**Mains LED spotlight bulb, screw cap**

**Who needs it and why**
- Shops, cafés and homes with halogen reflector lamps in open spot fittings. They want the same pool of light for a fraction of the power, with no change to the fitting.

**Light and power**
- At least 300 lm, in one spot of 25 to 40 degrees.
- 220 to 240 V, 50 Hz, 6 W at most.
- 15,000 hours in still air of up to 40 °C.

**Fit**
- E27 holder, to IEC 60061: thread crest 26.05 to 26.45 mm, root 24.26 mm at most, pitch 3.629 mm, right-handed.
- No more than 90 mm across and 90 mm long.
- 150 g at most, since many fittings hang on a light swivel arm.

**Handling and safety**
- Screwed in by hand. The cap must stand the 3 N m torsion test for E27 lamps.
- 100 N sideways at the front edge, from a hand that slips.
- The holder has no earth. Keep at least 5 mm of creepage between mains parts and any metal that can be touched.
- Dry rooms only, IP20.
- Radio interference within EN 55015.

**Look**
- Should read as one metal lamp from face to cap.

**Business**
- 200,000 a year.
- Factory cost of 4 euros or less.
- We are a lamp maker. Standard electrical parts are bought in.
- No piece may need more than one machining set-up, and final assembly is done by hand at benches.

## Design

**What the lamp has to survive**

Three things set the design: heat, mains insulation and the hand. At under 6 W in, I allow 3 W of heat from the LEDs. In 40 °C air it must leave without cooking the driver's capacitors. The cap carries mains and there is no earth, so any metal body must be insulated from it. The hand gives 3 N m about the axis and 100 N across the front edge.

**Four small beams instead of one**

Four 1 W emitters in series at about 315 mA and 11.4 V take 3.6 W. At 120 lm/W, and with an estimated 82 % through the lenses, that gives 3.6 × 120 × 0.82 = 354 lm. Three emitters would give 265 lm, which is too little.

One large source under one lens is the alternative. Four times the source area needs a lens of twice the scale for the same beam: 21 mm tall instead of 10.5 mm. The lamp would grow from 80 to over 90 mm, past the limit, and the solid section would double to 12 mm. So there are four acrylic lenses, 20 mm across, on a 30 mm circle.

**Getting 3 W into the room**

A plain cup of this size has about 85 cm² of side. At 7 W/m²K it would run 3 / (7 × 0.0085) = 50 K over the room, or 90 °C, too near the softening point of acrylic. Fins bring the outside to about 170 cm² (54 flanks of 2.1 cm², plus tips and floors), so the rise is about 25 K.

An extruded fin profile has no floor to carry the LEDs, and a body turned from bar doesn't fit 4 euros. At 200,000 a year, a die casting in A380 gives fins, floor and screw bosses in one piece. The die opens along the axis, so each fin flank needs draft. With 2 degrees, a fin 1.9 mm thick at the back would be 4.3 mm at the front. With such fins and a 2 mm wall round the driver room, the lamp would weigh 173 g, 23 g too much.

Fewer fins would cost cooling surface, so the fins are thinner instead. A fin shrinks away from the steel on both its sides, so 1 degree is enough: it is 1.0 mm thick at the back and 2.2 mm at the front. The 27 gaps, each 2.1 cm² in section, are 1.5 mm wider on average, which takes out 8.5 cm³. The deeper gaps at the vents add 0.3 cm³, so the fins save 24 g. The driver room's wall is 1.6 mm at its mouth, which saves 2 g more. The casting then weighs about 88 g. Whether fins this thin fill cleanly is to be tested on the first castings.

There are 30 fins, 12 degrees apart. At three places, two of them merge into one behind a face screw; a gap there would leave under 2 mm of metal outside the screw hole. Six gaps break through into the lens room, so air can enter at the face and leave between the fins.

The emitters sit on an aluminium-core board. With 0.75 W through 50 mm², 1.6 mm of glass-epoxy would add about 80 K; 0.1 mm of filled resin on aluminium adds 1 K. One copper layer is enough for a series string, and it is the cheapest.

**Clamping four lenses with one plate**

Each lens must be centred on its LED without pressing on it. A black polycarbonate holder stands on the board, and its 8.15 mm bore takes both the 8 mm LED body and the 8 mm lens foot. The lens is then at most 0.15 mm off centre, and its foot hangs 0.1 mm clear of the LED.

Gluing or clipping each lens means four more hand operations. Instead, the face plate is the spring. Compound, board, holder and lens rim add up to 0.1 + 1.6 + 10.7 + 1.2 = 13.6 mm. The casting's two seats are 13.45 mm apart, so three screws pull the plate's edge down by 0.15 mm. I estimate 13 to 46 N on each lens, still to be tested. Both seats are milled in the casting's only set-up, because their distance sets this force. The same set-up drills the three M2.5 holes, which are too fine for our core pins.

The plate is 1.2 mm 5052-H32 sheet, pierced and blanked. Its four air slots are 1.3 mm wide, just over the sheet's thickness, so the punches last.

**A driver that runs down into the cap**

A round driver board inside the insulating cover could be 26 mm across, with 530 mm². A strip along the axis, 52 mm long, has about 1,000 mm², because it also uses the neck and cap. It carries an isolated flyback circuit and a mains filter against interference. It slides into grooves in the neck until its shoulders meet a step.

Potting would steady the driver and spread its heat. But the cavity holds about 21 cm³; if half is empty, the filling adds some 15 g to a lamp that is already heavy. I leave it out.

**Keeping mains off a metal body**

If the casting ran on to the cap, it would need an insulating joint right beside the live shell. A moulded neck of flame-retardant polycarbonate does this over 17 mm of tube. It is lacquered to a mirror finish for the metal look. The lacquer must not conduct, or it would bridge shell and casting.

A polycarbonate cup lines the driver room. It laps the neck's lip by 4.5 mm, and its nose lines the wire hole through the floor and LED board. From inside the cup to the casting, the path is 4.5 + 1.2 + 1.2, or about 7 mm.

**Torque and the slipping hand**

The cap screws onto a threaded spigot and is locked with epoxy. At the thread root, the spigot's wall is 1.2 mm on a mean radius of 11 mm, so 3 N m gives 3000 / (2π × 11² × 1.2) = 3.3 MPa. At the flange, three screws on a 19 mm radius share it at 53 N each.

For the side push, the lever from the front edge to the first free thread root is 57 mm: 100 × 57 / 430 mm³ = 13 MPa. Polycarbonate yields near 60 MPa.

**Bought parts and assembly**

The solderless E27 cap, contact tack, LEDs, compound, wire and screws are bought. All eight screws form their own threads, which saves tapping.

1. Spread compound on the casting's floor, and screw down the LED board with its emitters.
2. Slide the wired driver into the neck. Fold the neutral wire through the spigot's notch, lead the live wire out through the tip, and screw on the cap with epoxy. Press in the tack.
3. Thread the LED wires through the cover's nose, fit the cover, and screw the neck to the casting.
4. Solder the LED wires from the front.
5. Add holders, lenses and plate, and drive the face screws.

The front closes last because the soldering needs it open.

**Check against the brief**

- Light: 354 lm and about 32 degrees estimated; to be tested.
- Input: 315 mA × 11.4 V at nearly three quarters efficiency is about 5 W; to be tested.
- Life in 40 °C air: to be tested. The switching chip is the hot spot, at an estimated 109 °C. Without potting, this stays open: the capacitors' life at their own temperature must be worked out against 15,000 hours. If they or the chip run too hot, a thermal pad must lead heat to the cover.
- E27 thread: met; crest 26.3 mm (26.05 to 26.45), root 24.2 mm (24.26 at most), pitch 3.629 mm, right-handed.
- Size: met; 77.4 mm across, 80 mm long, against 90 mm each way.
- Mass: not yet shown; 173 − 24 − 2 = 147 g against 150 g, with the thin fins and wall. The 3 g left equals only about 0.04 mm over the casting's whole surface, so the first lamps must be weighed. If they are over, its 2.5 mm floor must be thinned. All 30 fins stay, so the cooling surface does too.
- 3 N m: low stresses by the sums above; the epoxy joint is to be tested.
- 100 N at the edge: 13 MPa in the spigot by the sum above; the cap's joint is to be tested.
- Creepage: about 7 mm round the cover and over 12 mm along the neck, against 5 mm, so met there. The driver's own gap is an estimated 6.5 mm, and every lamp gets a high-voltage test.
- IP20: met; the vents between the fins are under 6 mm wide, against a 12.5 mm probe. The face slots are 1.3 mm wide, and only the isolated LED circuit lies behind both. Dust can enter.
- EN 55015: to be tested; the filter has not been scanned.
- Metal look: met by casting, anodised plate and mirror lacquer.
- One set-up for each piece: met; the casting's seats and drilled holes, and the plate's countersinks, are all cut from the front.
- 4 euros: not costed; parts and bench time must be priced before the die is ordered. Casting, the single-layer LED board, the plate as clamp and thread-forming screws all serve it.

design.py (build123d, millimetres) builds the pieces and their assembly, and ends with product, the parts list, where each made piece names the folder of its shop programs. Its other words: bodies: what moves as one, the first standing still; joins: how the copies of a body hold; cables: drawn only; order: each copy with the way it comes from, and how far; show: about six seconds of the product at work; stands: false if it is held, hung or bolted down; mounted: what a wall, door or bench holds; in_place: wound, tied or threaded where it sits; yearly: how many are made in a year; spec: the ratings, loads, sizes and flows of such a product; lead: screwed in along its way.

FILE: design.py
"""LED spotlight bulb, 230 V, 5 W, E27. Along the lamp's axis, z runs from the heatsink's face toward the cap."""

from math import radians, sqrt, tan

from build123d import *


# Thread-forming screws to DIN 7500: countersunk M2.5 x 6 in drilled holes, pan head M3 x 8 in cored ones
SCREW_D, SCREW_PITCH, SCREW_L = 2.5, 0.45, 6
FLAT_HEAD_D, FLAT_HEAD_EDGE = 4.7, 0.2
CROSS_R, CROSS_W, CROSS_DEPTH = 1.45, 0.6, 1.3
CLEAR_D, PILOT_D, DRILL_DEPTH, DRILL_POINT = 2.9, 2.25, 5.5, 0.4
PAN_D, PAN_PITCH, PAN_L, PAN_HEAD_D, PAN_HEAD_H, PAN_CLEAR_D = 3, 0.5, 8, 5.6, 2.4, 3.4
CORED_D, CORED_DRAFT, CORED_DEPTH, CORED_MOUTH_D, CORED_LEAD = 2.85, 1, 7, 3.5, 0.7

# Face plate
PLATE_D, PLATE_T, PLATE_Z = 64, 1.2, -0.3
LENSES, LENS_CIRCLE_R, LENS_ANGLE, WINDOW_D = 4, 15, 45, 18
SLOT_R, SLOT_W, SLOT_TIP_ANGLE = 14.4, 1.3, 50
FACE_SCREW_R, COUNTERSINK_D = 29.3, 4.5

# Heatsink
RIM_R, RING_R, CORE_R, SINK_L = 38.7, 34, 24, 35
TOOTH_CHAMFER, TOOTH_L, RING_L, CONE_END = 0.9, 3.9, 4.4, 17.5
FINS, WIDE_FINS, FIN_W, FIN_DRAFT, ROOT_FILLET = 30, 3, 2.2, 1, 0.5
FIN_CURVE = (37, 4.8), (33.3, 20), (CORE_R + 0.2, SINK_L)
FLUTE_W, FLUTE_PITCH, FLUTE_Z = 2.2, 3.8, 5
VENTS, VENT_ANGLE = 6, 24
PLATE_SPRING = 0.15  # the plate lies on the lenses, and its screws spring its edge this far down to the seat
RECESS_R, SEAT_Z = PLATE_D / 2 + 0.2, PLATE_Z + PLATE_T + PLATE_SPRING
MOUTH_R, FLOOR_R, FLOOR_Z, FLOOR_T = 31, 24.7, 14.5, 2.5  # lens room
FACING_R, STOCK = 23, 0.3  # milled seat of the LED board
SINK_WALL, DRAFT_IN, DRAFT_OUT, CAST_FILLET = 1.6, 2.5, 1, 0.8
BOSS_D, FLOOR_BOSS_H, WIRE_HOLE_D = 6, 2.5, 7
BOARD_SCREW_R, NECK_SCREW_R = 18.8, 19
CORING_R, CORING_L, CORING_W, CORING_Z, CORING_DEPTH, CORING_DRAFT = 21.8, 7.4, 4, 12.5, 12, 3
BACK_Z = FLOOR_Z + FLOOR_T

# Film of thermal compound, LED board and 1 W emitter
FILM_T, LED_BOARD_D, LED_BOARD_T, BOARD_HOLE_D = 0.1, 45, 1.6, 3.2
LED_D, LED_H, DOME_D = 8, 2.5, 5.4
LEAD_SPAN, LEAD_W, LEAD_T, LEAD_OFFSET = 14.5, 1.2, 0.2, 1.35
LED_Z = FLOOR_Z - FILM_T - LED_BOARD_T

# Lens, with z from its foot, and its holder, with z from the LED board
LENS_FACE_D = WINDOW_D - 0.6  # free in the window, since the LED places the lens
LENS_D, LENS_RIM_T, LENS_DRAFT, FOOT_H, FOOT_GAP = 20, 1.2, 2, 0.7, 0.1
GATE_PAD_L, GATE_PAD_W, GATE_PAD_H, GATE_PAD_DRAFT = 6, 4.5, 3, 0.5
LENS_Z = LED_Z - LED_H - FOOT_GAP
LENS_RIM_Z = LENS_Z - PLATE_Z - PLATE_T - LENS_RIM_T
BOWL_POLES = (LED_D / 2, FOOT_H), (6.1, 2.7), (6.7, 5), (8, LENS_RIM_Z)
POCKET_R, POCKET_H, POCKET_BULGE = 3, 5.1, 0.6
SLEEVE_D, SLEEVE_H, HOLDER_WALL, HOLDER_LEDGE = LED_D + 0.15, 3.2, 1.2, (5.4, 3.6)
ARCH_W, ARCH_H, NOTCH_DRAFT = 5.6, 2, 5
HOLDER_H = LED_H + FOOT_GAP + LENS_RIM_Z
HOLDER_OUTSIDE = (SLEEVE_D / 2 + HOLDER_WALL, 0), (LENS_D / 2 - 0.05, HOLDER_H - HOLDER_WALL), (LENS_D / 2, HOLDER_H)

# Cap: E27 to IEC 60061-1, sheet 7004-21; z from the shell's mouth
E27_D, E27_ROOT_D, E27_PITCH, E27_RADIUS = 26.3, 24.2, 3.629, 1.025
CAP_Z, SHELL_L, COLLAR_L, THREAD_START, THREAD_TURNS = 52, 22.5, 4.3, 2.6, 5
SHOULDER_Z, SHELL_END_R, SHELL_FILLET, RUN_OUT = 17.8, 8.5, 1.5, 1.5
TIP_H, TIP_R, TIP_FOOT_R = 3.5, 5.3, 7.7
SHELL_T, SHELL_HOLE_D = 0.3, 12
TIP_FLANGE_R, TIP_FLANGE_T, TIP_HOLE_D, FUNNEL_R = 7.5, 1.2, 3.1, 5
CONTACT_D, CONTACT_H, CONTACT_EDGE, SHANK_D, SHANK_L = 7, 1.5, 1, 3.2, 4.5

# Neck; z from the flange's face
FLANGE_EDGE, TUBE_R, TUBE_L = 1, 13.4, CAP_Z - SINK_L
LUG_W, LUG_H, LUG_R, LUG_DRAFT = 9.5, 4, 23.5, 1.5
NECK_WALL, NECK_DRAFT, LUG_POCKET_W, LUG_FLOOR = 2, 0.75, 6.2, 1.9
LIP_R, LIP_L, BORE_R, STEP_Z = 13.3, 5, 11.8, 15
SPIGOT_L, SPIGOT_BORE_R, THREAD_PLAY = 16.5, 10.5, 0.2
NOTCH_W, NOTCH_L, NOTCH_ANGLE = 2, 3, 150  # for the neutral wire
RAIL_X, RAIL_W, GROOVE_W, RAIL_DRAFT = 9.5, 1, 1.6, 0.5

# Driver board, its cover, and the places of the wires on both boards
COVER_WALL, COVER_DRAFT, COVER_PLAY, END_PLAY = 1.2, 1, 0.25, 0.5
DRIVER_L, DRIVER_W, TAIL_W, DRIVER_T, DRIVER_Y = 52, 20.6, 17.5, 1, -4.5
DRIVER_Z, NOSE_Z = BACK_Z + COVER_WALL + END_PLAY, LED_Z - END_PLAY
DRIVER_PADS = {"L": (46.4, 6.9), "N": (34, -6.8), "LED+": (2, 7.3), "LED-": (2, -7.3)}
LED_PADS, WIRE_D = {"LED+": (7, 1.9), "LED-": (7, -1.9)}, 1.3
WIRE_Y = 1.5  # the height at which wires cross the driver

EDGE, FILLET = 0.3, 0.6  # small broken edges, and rounded corners of mouldings

LENS_PLACES = PolarLocations(LENS_CIRCLE_R, LENSES, LENS_ANGLE).locations
FACE_SCREWS = PolarLocations(FACE_SCREW_R, WIDE_FINS).locations
NECK_SCREWS = PolarLocations(NECK_SCREW_R, WIDE_FINS).locations
BOARD_SCREWS = PolarLocations(BOARD_SCREW_R, 2, 90).locations
NOTCH = Rot(Z=NOTCH_ANGLE) * Pos(E27_ROOT_D / 2 - SHELL_T, 0, TUBE_L + SPIGOT_L - NOTCH_L / 2)
STANDING, FROM_X, FLIP = (Align.CENTER, Align.CENTER, Align.MIN), (Align.MIN, Align.CENTER), Rot(X=180)

# The casting's front, in (r, z)
CAST_FRONT = [(0, FLOOR_Z - STOCK), (FLOOR_R, FLOOR_Z - STOCK), (MOUTH_R - 0.4, TOOTH_L), (MOUTH_R, SEAT_Z - STOCK),
              (RECESS_R - 0.5, SEAT_Z - STOCK), (RECESS_R - STOCK, 0), (RIM_R - TOOTH_CHAMFER, 0), (RIM_R, TOOTH_CHAMFER)]


def slope(angle):
    return tan(radians(angle))


def fin_gap(cone_end):
    """The room between two fins. Its floor falls from the ring to the core at cone_end."""
    core = [(CORE_R + (SINK_L - z) * slope(DRAFT_OUT), z) for z in (SINK_L + 1, cone_end)]
    ring = [(RING_R - z * slope(DRAFT_IN), z) for z in (RING_L, -1)]
    flank = Plane(Rot(Z=180 / FINS) * Pos(Y=-FIN_W / 2) * Rot(X=90 - FIN_DRAFT))
    with BuildPart() as gap:
        with BuildSketch(Plane.XZ) as section:
            Polygon((RIM_R + 2, -1), (RIM_R + 2, SINK_L + 1), *core, *ring, align=None)
            fillet(section.vertices().filter_by_position(Axis.Y, 0, SINK_L), 2 * ROOT_FILLET)
        extrude(amount=2 * FIN_W, dir=(0, 1, 0))
        split(bisect_by=flank)
        roots = gap.faces().filter_by(flank).edges().filter_by(lambda e: e.center().X < RIM_R and 0 < e.center().Z < SINK_L)
        fillet(roots, ROOT_FILLET)
        mirror(about=Plane.XZ)
    return gap.part


def cored_hole(depth):
    """A cast hole along +z for an M3 thread-forming screw, with a lead-in."""
    r, end = CORED_D / 2, CORED_D / 2 - (depth - CORED_LEAD) * slope(CORED_DRAFT)
    with BuildPart() as hole:
        with BuildSketch(Plane.XZ):
            Polygon((0, 0), (CORED_MOUTH_D / 2, 0), (r, CORED_LEAD), (end, depth), (0, depth), align=None)
        revolve()
    return hole.part


def board_screw_holes():
    return [place * Pos(Z=FLOOR_Z - STOCK) * cored_hole(STOCK + FLOOR_T + FLOOR_BOSS_H) for place in BOARD_SCREWS]


def make_casting():
    """The heatsink as it leaves the die."""
    gap, vent = fin_gap(CONE_END), fin_gap(RING_L)
    holes = board_screw_holes() + [place * Pos(Z=SINK_L) * FLIP * cored_hole(CORED_DEPTH) for place in NECK_SCREWS]
    with BuildPart() as casting:
        with BuildSketch(Plane.XZ):
            with BuildLine():
                Polyline(FIN_CURVE[-1], (0, SINK_L), *CAST_FRONT, (RIM_R - TOOTH_L * slope(FIN_DRAFT), TOOTH_L), FIN_CURVE[0])
                ThreePointArc(*FIN_CURVE)
            make_face()
        revolve()
        # fins, and the vents into the lens room; a gap left out makes a wide fin
        angles = [a for a in range(0, 360, 360 // FINS) if a % (360 // WIDE_FINS)]
        add([Rot(Z=a) * (vent if a % (360 // VENTS) == VENT_ANGLE else gap) for a in angles], mode=Mode.SUBTRACT)
        # two flutes in each wide fin
        with BuildSketch(Plane.XY.offset(FLUTE_Z)):
            with PolarLocations(RING_R, WIDE_FINS), GridLocations(0, FLUTE_PITCH, 1, 2):
                RectangleRounded(RIM_R - RING_R, FLUTE_W, ROOT_FILLET, align=FROM_X)
        extrude(amount=CONE_END, taper=-DRAFT_OUT, mode=Mode.SUBTRACT)
        # bosses of the face screws
        with Locations(*FACE_SCREWS), Locations((0, 0, SEAT_Z - STOCK)):
            Cone(BOSS_D / 2, BOSS_D / 2 + CORING_Z * slope(DRAFT_IN), CORING_Z, align=STANDING)
        # pockets that core out the roots of the wide fins
        with BuildSketch(Plane.XY.offset(CORING_Z)):
            with PolarLocations(CORING_R, WIDE_FINS):
                SlotOverall(CORING_L, CORING_W)
        extrude(amount=CORING_DEPTH, taper=CORING_DRAFT, mode=Mode.SUBTRACT)
        fillet(casting.edges(Select.LAST).group_by(Axis.Z)[-1], CAST_FILLET)
        # driver room, with the bosses of the neck screws
        with BuildSketch(Plane.XY.offset(SINK_L)) as room:
            Circle(CORE_R - SINK_WALL)
            with Locations(*NECK_SCREWS):
                SlotCenterPoint((BOSS_D, 0), (0, 0), BOSS_D, mode=Mode.SUBTRACT)
            fillet(room.vertices().group_by(SortBy.DISTANCE)[-1], 2 * CAST_FILLET)
        extrude(amount=BACK_Z - SINK_L, taper=DRAFT_IN, mode=Mode.SUBTRACT)
        fillet(casting.edges(Select.LAST).group_by(Axis.Z)[0], CAST_FILLET)
        # bosses of the board screws, and the wire hole
        with Locations(*BOARD_SCREWS), Locations((0, 0, BACK_Z)):
            Cone(BOSS_D / 2 + ROOT_FILLET, BOSS_D / 2, FLOOR_BOSS_H, align=STANDING)
        with Locations((0, 0, FLOOR_Z - STOCK)):
            Cone(WIRE_HOLE_D / 2, WIRE_HOLE_D / 2 + EDGE, FLOOR_T + STOCK, align=STANDING, mode=Mode.SUBTRACT)
        add(holes, mode=Mode.SUBTRACT)
    return casting.part


def make_heatsink():
    casting = make_casting()
    with BuildPart() as sink:
        add(casting)
        Cylinder(RECESS_R, SEAT_Z, align=STANDING, mode=Mode.SUBTRACT)
        Cylinder(FACING_R, FLOOR_Z, align=STANDING, mode=Mode.SUBTRACT)
        with Locations(*FACE_SCREWS), Locations((0, 0, SEAT_Z)):
            Cylinder(PILOT_D / 2, DRILL_DEPTH, align=STANDING, mode=Mode.SUBTRACT)
            with Locations((0, 0, DRILL_DEPTH)):
                Cone(PILOT_D / 2, 0, DRILL_POINT, align=STANDING, mode=Mode.SUBTRACT)
    return sink.part


def wing_slot():
    """One air slot of the face plate: two arcs, each about a window, that meet on +x."""
    arc = CenterArc(LENS_PLACES[0].position, SLOT_R, LENS_ANGLE - SLOT_TIP_ANGLE, -60)
    with BuildSketch() as slot:
        SlotArc(arc, SLOT_W)
        split(bisect_by=Plane.ZX)
        mirror(about=Plane.XZ)
        fillet(slot.vertices().filter_by_position(Axis.Y, -EDGE, EDGE), EDGE)
    return slot.sketch


def make_face_plate():
    """The face that shows lies at z = 0."""
    slot = wing_slot()
    with BuildPart() as plate:
        with BuildSketch():
            Circle(PLATE_D / 2)
            with Locations(*LENS_PLACES):
                Circle(WINDOW_D / 2, mode=Mode.SUBTRACT)
            with PolarLocations(0, LENSES):
                add(slot, mode=Mode.SUBTRACT)
        extrude(amount=PLATE_T)
        with Locations(*FACE_SCREWS), Locations(FLIP):
            CounterSinkHole(CLEAR_D / 2, COUNTERSINK_D / 2, counter_sink_angle=90)
    return plate.part


def make_lens():
    """A collimator that works by total reflection, for a beam of about 32 degrees. It hangs by its rim, clear of the LED."""
    rim_top, face, lean = LENS_RIM_Z + LENS_RIM_T, LENS_Z - PLATE_Z, slope(LENS_DRAFT)
    pocket_end, bulge = (POCKET_R - POCKET_H * lean, POCKET_H), (0, POCKET_H - POCKET_BULGE)
    with BuildPart() as lens:
        with BuildSketch(Plane.XZ):
            with BuildLine():
                Polyline(pocket_end, (POCKET_R, 0), (LED_D / 2, 0), BOWL_POLES[0])
                Bezier(*BOWL_POLES)
                Polyline(BOWL_POLES[-1], (LENS_D / 2, LENS_RIM_Z), (LENS_D / 2 - LENS_RIM_T * lean, rim_top),
                         (LENS_FACE_D / 2, rim_top), (LENS_FACE_D / 2 - PLATE_T * lean, face), (0, face), bulge)
                TangentArc(bulge, pocket_end, tangent=(1, 0))
            make_face()
        revolve()
        fillet(lens.edges().sort_by(Axis.Z)[-1], EDGE)
        # a pad under the rim, through which the thick bowl is packed
        with BuildSketch(Plane.XY.offset(LENS_RIM_Z)):
            with Locations((LENS_D / 2 + EDGE - GATE_PAD_L, 0)):
                RectangleRounded(GATE_PAD_L, GATE_PAD_W, EDGE, align=FROM_X)
        extrude(amount=-GATE_PAD_H, taper=GATE_PAD_DRAFT)
    return lens.part


def make_lens_holder():
    """A cup that stands on the board and carries the lens's rim. One bore takes the LED's body and the lens's foot."""
    r = SLEEVE_D / 2
    with BuildPart() as holder:
        with BuildSketch(Plane.XZ):
            Polygon(*HOLDER_OUTSIDE, (LENS_D / 2 - HOLDER_WALL, HOLDER_H), HOLDER_LEDGE,
                    (r, SLEEVE_H), (r, EDGE), (r + EDGE, 0), align=None)
        revolve()
        # arches over the LED's leads
        with BuildSketch():
            Rectangle(ARCH_W, LENS_D)
        extrude(amount=ARCH_H, taper=NOTCH_DRAFT, mode=Mode.SUBTRACT)
        # a notch for the lens's pad
        with BuildSketch(Plane.XY.offset(HOLDER_H - GATE_PAD_H - EDGE)):
            Rectangle(LENS_D, GATE_PAD_W + EDGE, align=FROM_X)
        extrude(amount=HOLDER_H, taper=-NOTCH_DRAFT, mode=Mode.SUBTRACT)
    return holder.part


def make_led():
    """Its light comes from a square of about 1.4 at the centre of the dome."""
    with BuildPart() as led:
        Cylinder(LED_D / 2, LED_H, align=STANDING)
        with Locations((0, 0, LED_H)):
            Sphere(DOME_D / 2, arc_size1=0, align=STANDING)
        with BuildSketch():
            with PolarLocations(0, 2, 90), Locations((0, LEAD_OFFSET)):
                Rectangle(LEAD_SPAN / 2, LEAD_W, align=FROM_X)
        extrude(amount=LEAD_T)
    return led.part


def board_disc(thickness):
    with BuildPart() as disc:
        Cylinder(LED_BOARD_D / 2, thickness, align=STANDING)
        Hole(WIRE_HOLE_D / 2)
        with Locations(*BOARD_SCREWS):
            Hole(BOARD_HOLE_D / 2)
    return disc.part


def make_led_board():
    """One layer of copper, insulated from an aluminium core."""
    return board_disc(LED_BOARD_T)


def make_thermal_compound():
    return board_disc(FILM_T)


def make_driver_board():
    """Its shoulders bear on the step in the neck, and the cover's floor stops its other end."""
    with BuildPart() as board:
        with BuildSketch() as outline:
            Rectangle(SINK_L + STEP_Z - DRIVER_Z, DRIVER_W, align=FROM_X)
            Rectangle(DRIVER_L, TAIL_W, align=FROM_X)
            fillet(outline.vertices().filter_by_position(Axis.Y, -TAIL_W / 2, TAIL_W / 2), DRIVER_T / 2)
        extrude(amount=DRIVER_T)
    return board.part


def make_driver_cover():
    """An insulating cup over the neck's lip. Its nose lines the wire hole through the heatsink's floor and the LED board."""
    length, tip = SINK_L - BACK_Z - END_PLAY, NOSE_Z - BACK_Z
    mouth, nose = LIP_R + COVER_PLAY, WIRE_HOLE_D / 2 - COVER_PLAY
    floor, lean = mouth - length * slope(COVER_DRAFT), -tip * slope(COVER_DRAFT)
    root, outer, inner = (nose, 0), (floor + COVER_WALL, 0), (floor, COVER_WALL)
    with BuildPart() as cover:
        with BuildSketch(Plane.XZ) as section:
            Polygon((nose - COVER_WALL, tip), (nose - lean, tip), root, outer, (mouth + COVER_WALL, length),
                    (mouth, length), inner, (nose - COVER_WALL + lean, COVER_WALL), align=None)
            for corner, radius in (root, EDGE), (outer, FILLET + COVER_WALL), (inner, FILLET):
                fillet(section.vertices().sort_by_distance(corner)[0], radius)
        revolve()
    return cover.part


def e27_turn(inset):
    """One turn of the round, right-handed E27 groove. Its arcs keep their centres, so the inset is the same on the flanks."""
    rise = sqrt((2 * E27_RADIUS) ** 2 - (E27_PITCH / 2) ** 2)
    centre, share, half = E27_ROOT_D / 2 + E27_RADIUS, (E27_RADIUS + inset) / (2 * E27_RADIUS), (E27_PITCH - EDGE) / 2
    flank, flank_z = centre - share * rise, share * E27_PITCH / 2
    crest = centre - rise + sqrt((E27_RADIUS - inset) ** 2 - (EDGE / 2) ** 2)
    with BuildPart() as turn:
        with BuildSketch(Plane.XZ):
            with BuildLine():
                arc = ThreePointArc((flank, -flank_z), (E27_ROOT_D / 2 - inset, 0), (flank, flank_z))
                TangentArc(arc @ 1, (crest, half), tangent=arc % 1)
                TangentArc(arc @ 0, (crest, -half), tangent=-(arc % 0))
                Polyline((crest, half), (crest + 1, half), (crest + 1, -half), (crest, -half))
            make_face()
        sweep(path=Edge.make_helix(E27_PITCH, E27_PITCH, flank), is_frenet=True)
    return turn.part


def cap_body(inset):
    """The cap's solid shape, inset from its outside."""
    r, end, mitre, groove = E27_D / 2 - inset, SHELL_L - inset, inset * slope(45 / 2), e27_turn(inset)
    collar = COLLAR_L - mitre
    with BuildPart() as body:
        with BuildSketch(Plane.YZ) as section:
            Polygon((0, 0), (r, 0), (r, SHOULDER_Z - mitre), (SHELL_END_R - mitre, end), (0, end), align=None)
            fillet(section.vertices().filter_by(lambda v: v.X > 1 and v.Y > 1), SHELL_FILLET - inset)
        revolve()
        for k in range(THREAD_TURNS):
            add(Pos(Z=THREAD_START + k * E27_PITCH) * groove, mode=Mode.SUBTRACT)
        # the plain collar that the groove runs out into
        with BuildSketch(Plane.YZ):
            Polygon((0, 0), (r, 0), (r, collar), (r - RUN_OUT, collar + RUN_OUT), (0, collar + RUN_OUT), align=None)
        revolve()
    return body.part


def make_cap_shell():
    outside, inside = cap_body(0), cap_body(SHELL_T)
    with BuildPart() as shell:
        add(outside)
        add(inside, mode=Mode.SUBTRACT)
        Hole(SHELL_HOLE_D / 2)
    return shell.part


def make_cap_insulator():
    """It comes fixed in the shell's end, whose outside lies at z = 0. A funnel leads the live wire out through its hole."""
    back, hole, outer = -SHELL_T - TIP_FLANGE_T, TIP_HOLE_D / 2, (TIP_R, TIP_H)
    with BuildPart() as insulator:
        with BuildSketch(Plane.XZ) as section:
            Polygon((hole, TIP_H), (hole, 0), (FUNNEL_R, back), (TIP_FLANGE_R - EDGE, back), (TIP_FLANGE_R, -SHELL_T),
                    (SHELL_HOLE_D / 2, -SHELL_T), (SHELL_HOLE_D / 2, 0), (TIP_FOOT_R, 0), outer, align=None)
            fillet(section.vertices().sort_by_distance(outer)[0], EDGE)
        revolve()
    return insulator.part


def make_centre_contact():
    """A tack that is pressed into the insulator from outside, and pinches the live wire's bare end in the hole."""
    with BuildPart() as contact:
        Cylinder(CONTACT_D / 2, CONTACT_H, align=STANDING)
        fillet(contact.edges().sort_by(Axis.Z)[-1], CONTACT_EDGE)
        with Locations(FLIP):
            Cylinder(SHANK_D / 2, SHANK_L, align=STANDING)
        chamfer(contact.edges().sort_by(Axis.Z)[0], EDGE)
    return contact.part


def wire_notch():
    """The notch in the spigot's end, through which the neutral wire reaches the shell."""
    with BuildPart() as notch:
        with BuildSketch(Plane(NOTCH).offset(-NOTCH_L / 2)):
            Rectangle(2 * NOTCH_W, NOTCH_W)
        extrude(amount=NOTCH_L, taper=-NOTCH_DRAFT)
    return notch.part

def neck_bore():
    """A stepped bore, with a pair of rails for each edge of the driver."""
    end = TUBE_L + SPIGOT_L
    with BuildPart() as bore:
        for r, z, length in (BORE_R, -LIP_L, LIP_L + STEP_Z), (SPIGOT_BORE_R, STEP_Z, end - STEP_Z):
            with Locations((0, 0, z)):
                Cone(r, r - length * slope(NECK_DRAFT), length, align=STANDING)
        with BuildSketch(Plane.XY.offset(-LIP_L)):
            with Locations((0, DRIVER_Y + DRIVER_T / 2)), GridLocations(RAIL_X + BORE_R, GROOVE_W + RAIL_W, 2, 2):
                Rectangle(BORE_R - RAIL_X, RAIL_W)
        extrude(amount=LIP_L + end, taper=-RAIL_DRAFT, mode=Mode.SUBTRACT)
    return bore.part

def make_neck():
    """Its mirror coat is a lacquer that doesn't conduct, so the neck insulates the cap from the heatsink."""
    spigot, bore, notch = cap_body(SHELL_T + THREAD_PLAY), neck_bore(), wire_notch()
    root_r = TUBE_R + TUBE_L * slope(NECK_DRAFT)
    with BuildPart() as neck:
        # flange
        with BuildSketch(Plane.XZ):
            with BuildLine():
                back = Polyline((0, 0), (CORE_R, 0), (CORE_R - 0.1, FLANGE_EDGE), (LUG_R - 1, FLANGE_EDGE), (TUBE_R + 1, NECK_WALL))
                blend = TangentArc(back @ 1, (TUBE_R, NECK_WALL + 1), tangent=back % 1)
                Line(blend @ 1, (0, 0))
            make_face()
        revolve()
        # three lugs that shield the screw heads
        with BuildSketch() as lugs:
            with PolarLocations(0, WIDE_FINS):
                Rectangle(CORE_R, LUG_W, align=FROM_X)
            Circle(LUG_R, mode=Mode.INTERSECT)
            fillet(lugs.vertices().group_by(SortBy.DISTANCE)[-1], FILLET)
        extrude(amount=LUG_H, taper=LUG_DRAFT)
        with BuildSketch(Plane.XY.offset(LUG_FLOOR)):
            with Locations(*NECK_SCREWS):
                SlotCenterPoint((-LUG_W / 2, 0), (0, 0), LUG_POCKET_W)
        extrude(amount=LUG_H, taper=-LUG_DRAFT, mode=Mode.SUBTRACT)
        with Locations(*NECK_SCREWS):
            Hole(PAN_CLEAR_D / 2)
        # lip, tube, and the spigot that the cap is screwed and cemented on
        with BuildSketch(Plane.XZ) as tube:
            Polygon((0, -LIP_L), (LIP_R - LIP_L * slope(COVER_DRAFT), -LIP_L), (LIP_R, 0), (root_r, 0),
                    (TUBE_R, TUBE_L), (0, TUBE_L), align=None)
            fillet(tube.vertices().sort_by_distance((TUBE_R, TUBE_L))[0], EDGE)
        revolve()
        add(Pos(Z=TUBE_L) * spigot)
        split(bisect_by=Plane.XY.offset(TUBE_L + SPIGOT_L), keep=Keep.BOTTOM)
        add(bore, mode=Mode.SUBTRACT)
        add(notch, mode=Mode.SUBTRACT)
    return neck.part


def cross_recess():
    """A size 1 cross recess, sunk along -z."""
    with BuildPart() as recess:
        for plane in (Plane.XZ, Plane.YZ):
            with BuildSketch(plane):
                Polygon((-CROSS_R, 0), (-CROSS_R / 4, -CROSS_DEPTH), (CROSS_R / 4, -CROSS_DEPTH), (CROSS_R, 0), align=None)
            extrude(amount=CROSS_W / 2, both=True)
        with Locations(FLIP):
            Cone(0.6 * CROSS_R, CROSS_W / 3, CROSS_DEPTH, align=STANDING)
    return recess.part


def make_face_screw():
    """The top of the head lies at z = 0."""
    recess, r, head = cross_recess(), SCREW_D / 2, FLAT_HEAD_D / 2
    with BuildPart() as screw:
        with BuildSketch(Plane.XZ):
            Polygon((0, 0), (0, -SCREW_L), (r, -SCREW_L), (r, r - head - FLAT_HEAD_EDGE), (head, -FLAT_HEAD_EDGE), (head, 0), align=None)
        revolve()
        chamfer(screw.edges().sort_by(Axis.Z)[0], EDGE)
        add(recess, mode=Mode.SUBTRACT)
    return screw.part


def make_pan_screw():
    recess = cross_recess()
    with BuildPart() as screw:
        Cylinder(PAN_HEAD_D / 2, PAN_HEAD_H, align=STANDING)
        fillet(screw.edges().sort_by(Axis.Z)[-1], PAN_HEAD_H / 2)
        with Locations(FLIP):
            Cylinder(PAN_D / 2, PAN_L, align=STANDING)
        chamfer(screw.edges().sort_by(Axis.Z)[0], EDGE)
        with Locations((0, 0, PAN_HEAD_H)):
            add(recess, mode=Mode.SUBTRACT)
    return screw.part


LAMP = Plane((0, 0, RIM_R), x_dir=(0, -1, -1), z_dir=(1, 0, 0)).location
LED_BOARD = LAMP * Pos(Z=FLOOR_Z - FILM_T) * FLIP
DRIVER = LAMP * Plane((0, DRIVER_Y, DRIVER_Z), x_dir=(0, 0, 1), z_dir=(0, 1, 0)).location
CAP_END = LAMP * Pos(Z=CAP_Z + SHELL_L)
FLAT_HEAD = Pos(Z=PLATE_Z - (FLAT_HEAD_D - COUNTERSINK_D) / 2 - FLAT_HEAD_EDGE) * FLIP * Rot(Z=LENS_ANGLE)
FRONT, REAR = [-1, 0, 0], [1, 0, 0]
CAP = "solderless lamp cap E27/27, IEC 60061"
PAN_SCREW = {"bought": "thread-forming screw DIN7500-C M3x8", "material": "steel", "finish": "zinc steel", "grams": 0.7,
             "threads": [{"male": True, "d": PAN_D, "pitch": -PAN_PITCH, "from": [0, 0, 0], "to": [0, 0, -PAN_L]}]}


def copies(name, places):
    return [f"{name}-{k + 1}" for k in range(len(places))]


def wire(net, colour, *stops):
    """A silicone wire from a pad of the driver. Each stop is a frame, a point in it, and the way along its z."""
    path = [(DRIVER, (*DRIVER_PADS[net], DRIVER_T), 1), *stops]
    return {"d": WIRE_D, "finish": f"{colour} rubber",
            "through": [["lamp", (frame * Pos(at)).position, Plane(frame).z_dir * way] for frame, at, way in path]}


def mains_wire(net, colour, end):
    """Soldered to the driver before this goes into the neck. The cap pinches its other end, which is bare and tinned."""
    x, y = DRIVER_PADS[net]
    return wire(net, colour, (LAMP, (y, WIRE_Y, DRIVER_Z + x + 2 * WIRE_D), 1), (end, (0, 0, 0), 1))


def led_wire(net, colour):
    """Soldered to the LED board once the neck is screwed on."""
    x, y = LED_PADS[net]
    return wire(net, colour, (LAMP, (y / 2, WIRE_Y / 2, DRIVER_Z), -1), (LED_BOARD, (0, y / 2, LED_BOARD_T + END_PLAY), 1),
                (LED_BOARD, (x, y, LED_BOARD_T), -1))


if __name__ == "__main__":
    led, holder, lens, face_screw, pan_screw = make_led(), make_lens_holder(), make_lens(), make_face_screw(), make_pan_screw()
    assembly = Compound(children=[
        LAMP * make_heatsink(),  # Heatsink-1
        LAMP * Pos(Z=FLOOR_Z - FILM_T) * make_thermal_compound(),  # Thermal compound-1
        LED_BOARD * make_led_board(),  # LED board-1
        *[LAMP * place * Pos(Z=LED_Z) * FLIP * led for place in LENS_PLACES],  # LED
        *[LAMP * place * Pos(Z=LED_Z) * FLIP * pan_screw for place in BOARD_SCREWS],  # Board screw
        *[LAMP * place * Pos(Z=LED_Z) * FLIP * holder for place in LENS_PLACES],  # Lens holder
        *[LAMP * place * Pos(Z=LENS_Z) * FLIP * lens for place in LENS_PLACES],  # Lens
        LAMP * Pos(Z=PLATE_Z) * make_face_plate(),  # Face plate-1
        *[LAMP * Pos(place.position) * FLAT_HEAD * face_screw for place in FACE_SCREWS],  # Face screw
        LAMP * Pos(Z=BACK_Z) * make_driver_cover(),  # Driver cover-1
        DRIVER * make_driver_board(),  # Driver board-1
        LAMP * Pos(Z=SINK_L) * make_neck(),  # Neck-1
        *[LAMP * place * Pos(Z=SINK_L + LUG_FLOOR) * pan_screw for place in NECK_SCREWS],  # Neck screw
        LAMP * Pos(Z=CAP_Z) * make_cap_shell(),  # Cap shell-1
        CAP_END * make_cap_insulator(),  # Cap insulator-1
        CAP_END * Pos(Z=TIP_H) * make_centre_contact(),  # Centre contact-1
    ])

product = {
    "name": "LED spotlight bulb",
    "yearly": 200000,
    "pieces": {
        "Heatsink": {"folder": "heatsink", "material": "aluminium A380", "finish": "cast aluminium"},
        "Face plate": {"folder": "face_plate", "material": "aluminium 5052-H32", "finish": "anodised aluminium"},
        "Lens": {"folder": "lens", "material": "acrylic", "finish": "clear"},
        "Lens holder": {"folder": "lens_holder", "material": "PC", "finish": "black plastic"},
        "LED board": {"folder": "led_board", "material": "aluminium 5052-H32", "finish": "white plastic"},
        "Driver board": {"folder": "driver_board", "material": "FR4", "finish": "green plastic"},
        "Driver cover": {"folder": "driver_cover", "material": "PC V0", "finish": "white plastic"},
        "Neck": {"folder": "neck", "material": "PC V0", "finish": "chrome"},  # a mirror lacquer, not plating
        "Cap shell": {"bought": CAP, "material": "brass C260", "finish": "nickel", "grams": 5.5},
        "Cap insulator": {"bought": CAP, "material": "PBT-GF30 V0", "finish": "black plastic", "grams": 1},
        "Centre contact": {"bought": "contact tack for solderless E27 caps", "material": "brass C260", "finish": "nickel", "grams": 0.8},
        # a white body with a clear dome
        "LED": {"bought": "white LED emitter 1 W 350 mA, insulated slug", "finish": "white plastic", "grams": 0.4},
        "Thermal compound": {"bought": "thermal compound 1.5 W/mK", "material": "silicone", "finish": "white rubber", "grams": 0.4},
        "Face screw": {"bought": "thread-forming screw DIN7500-M M2.5x6", "material": "steel", "finish": "nickel", "grams": 0.25,
                       "threads": [{"male": True, "d": SCREW_D, "pitch": -SCREW_PITCH,
                                    "from": [0, 0, (SCREW_D - FLAT_HEAD_D) / 2 - FLAT_HEAD_EDGE], "to": [0, 0, -SCREW_L]}]},
        "Board screw": PAN_SCREW,
        "Neck screw": PAN_SCREW,
    },
    "bodies": {"lamp": ["Heatsink-1"]},
    "joins": [
        *[[name, "LED board-1", "solder"] for name in copies("LED", LENS_PLACES)],
        ["Centre contact-1", "Cap insulator-1", "press"],
        ["Cap shell-1", "Neck-1", "glue"],  # screwed home, and locked with epoxy on the collar and the first turn
    ],
    "cables": [  # an E27 cap has no earth: transformer, cover and neck insulate the heatsink from the mains
        mains_wire("L", "brown", CAP_END * Pos(Z=TIP_H - SHANK_L)),
        # its 0.5 core is folded back from the notch over the spigot's thread, and the shell is screwed over it
        mains_wire("N", "blue", LAMP * Pos(Z=SINK_L) * NOTCH * Rot(Y=90)),
        led_wire("LED+", "red"),
        led_wire("LED-", "black"),
    ],
    "order": [
        {"put": ["Heatsink-1"]},
        {"put": ["Thermal compound-1"], "in_place": "poured"},  # a paste that the board screws spread to a film
        {"group": "light", "steps": [{"put": ["LED board-1"]}, {"put": copies("LED", LENS_PLACES), "from": FRONT, "travel": 10}]},
        {"put": ["@light"], "from": FRONT, "travel": 20},
        {"put": copies("Board screw", BOARD_SCREWS), "from": FRONT, "travel": 25},
        {"group": "base", "steps": [
            {"put": ["Neck-1"]},
            {"put": ["Driver board-1"], "from": FRONT, "travel": 45},
            # the live wire stands out through the cap's tip, and is cut off flush once the tack is in
            {"put": ["Cap shell-1", "Cap insulator-1"], "from": REAR, "travel": 22, "lead": E27_PITCH, "at": [0, 0, RIM_R]},
            {"put": ["Centre contact-1"], "from": REAR, "travel": 10},
            {"put": ["Driver cover-1"], "from": FRONT, "travel": 25}]},  # the LED wires are threaded through its nose
        {"put": ["@base"], "from": REAR, "travel": 25},
        {"put": copies("Neck screw", NECK_SCREWS), "from": REAR, "travel": 50},
        {"put": copies("Lens holder", LENS_PLACES), "from": FRONT, "travel": 15},
        {"put": copies("Lens", LENS_PLACES), "from": FRONT, "travel": 15},
        {"put": ["Face plate-1"], "from": FRONT, "travel": 10},
        {"put": copies("Face screw", FACE_SCREWS), "from": FRONT, "travel": 10},
    ],
    "show": [{"light": False, "seconds": 1}, {"light": True, "seconds": 4}, {"light": False, "seconds": 1}],
    "stands": False,
    "mounted": ["Cap shell-1"],
    "spec": {"volts": 230, "watts": 5, "ip": 20, "size": [80, 78, 78], "grams": 147, "mates": [["Cap shell-1", "E27"]],
             "loads": [{"on": "Heatsink-1", "newtons": 100, "way": [0, 0, -1], "at": [TOOTH_L / 2, 2, 2 * RIM_R]},  # a hand at the rim, on a fin
                       {"on": "Centre contact-1", "newtons": 120, "way": FRONT}]},  # the holder's tongue, screwed hard home
}
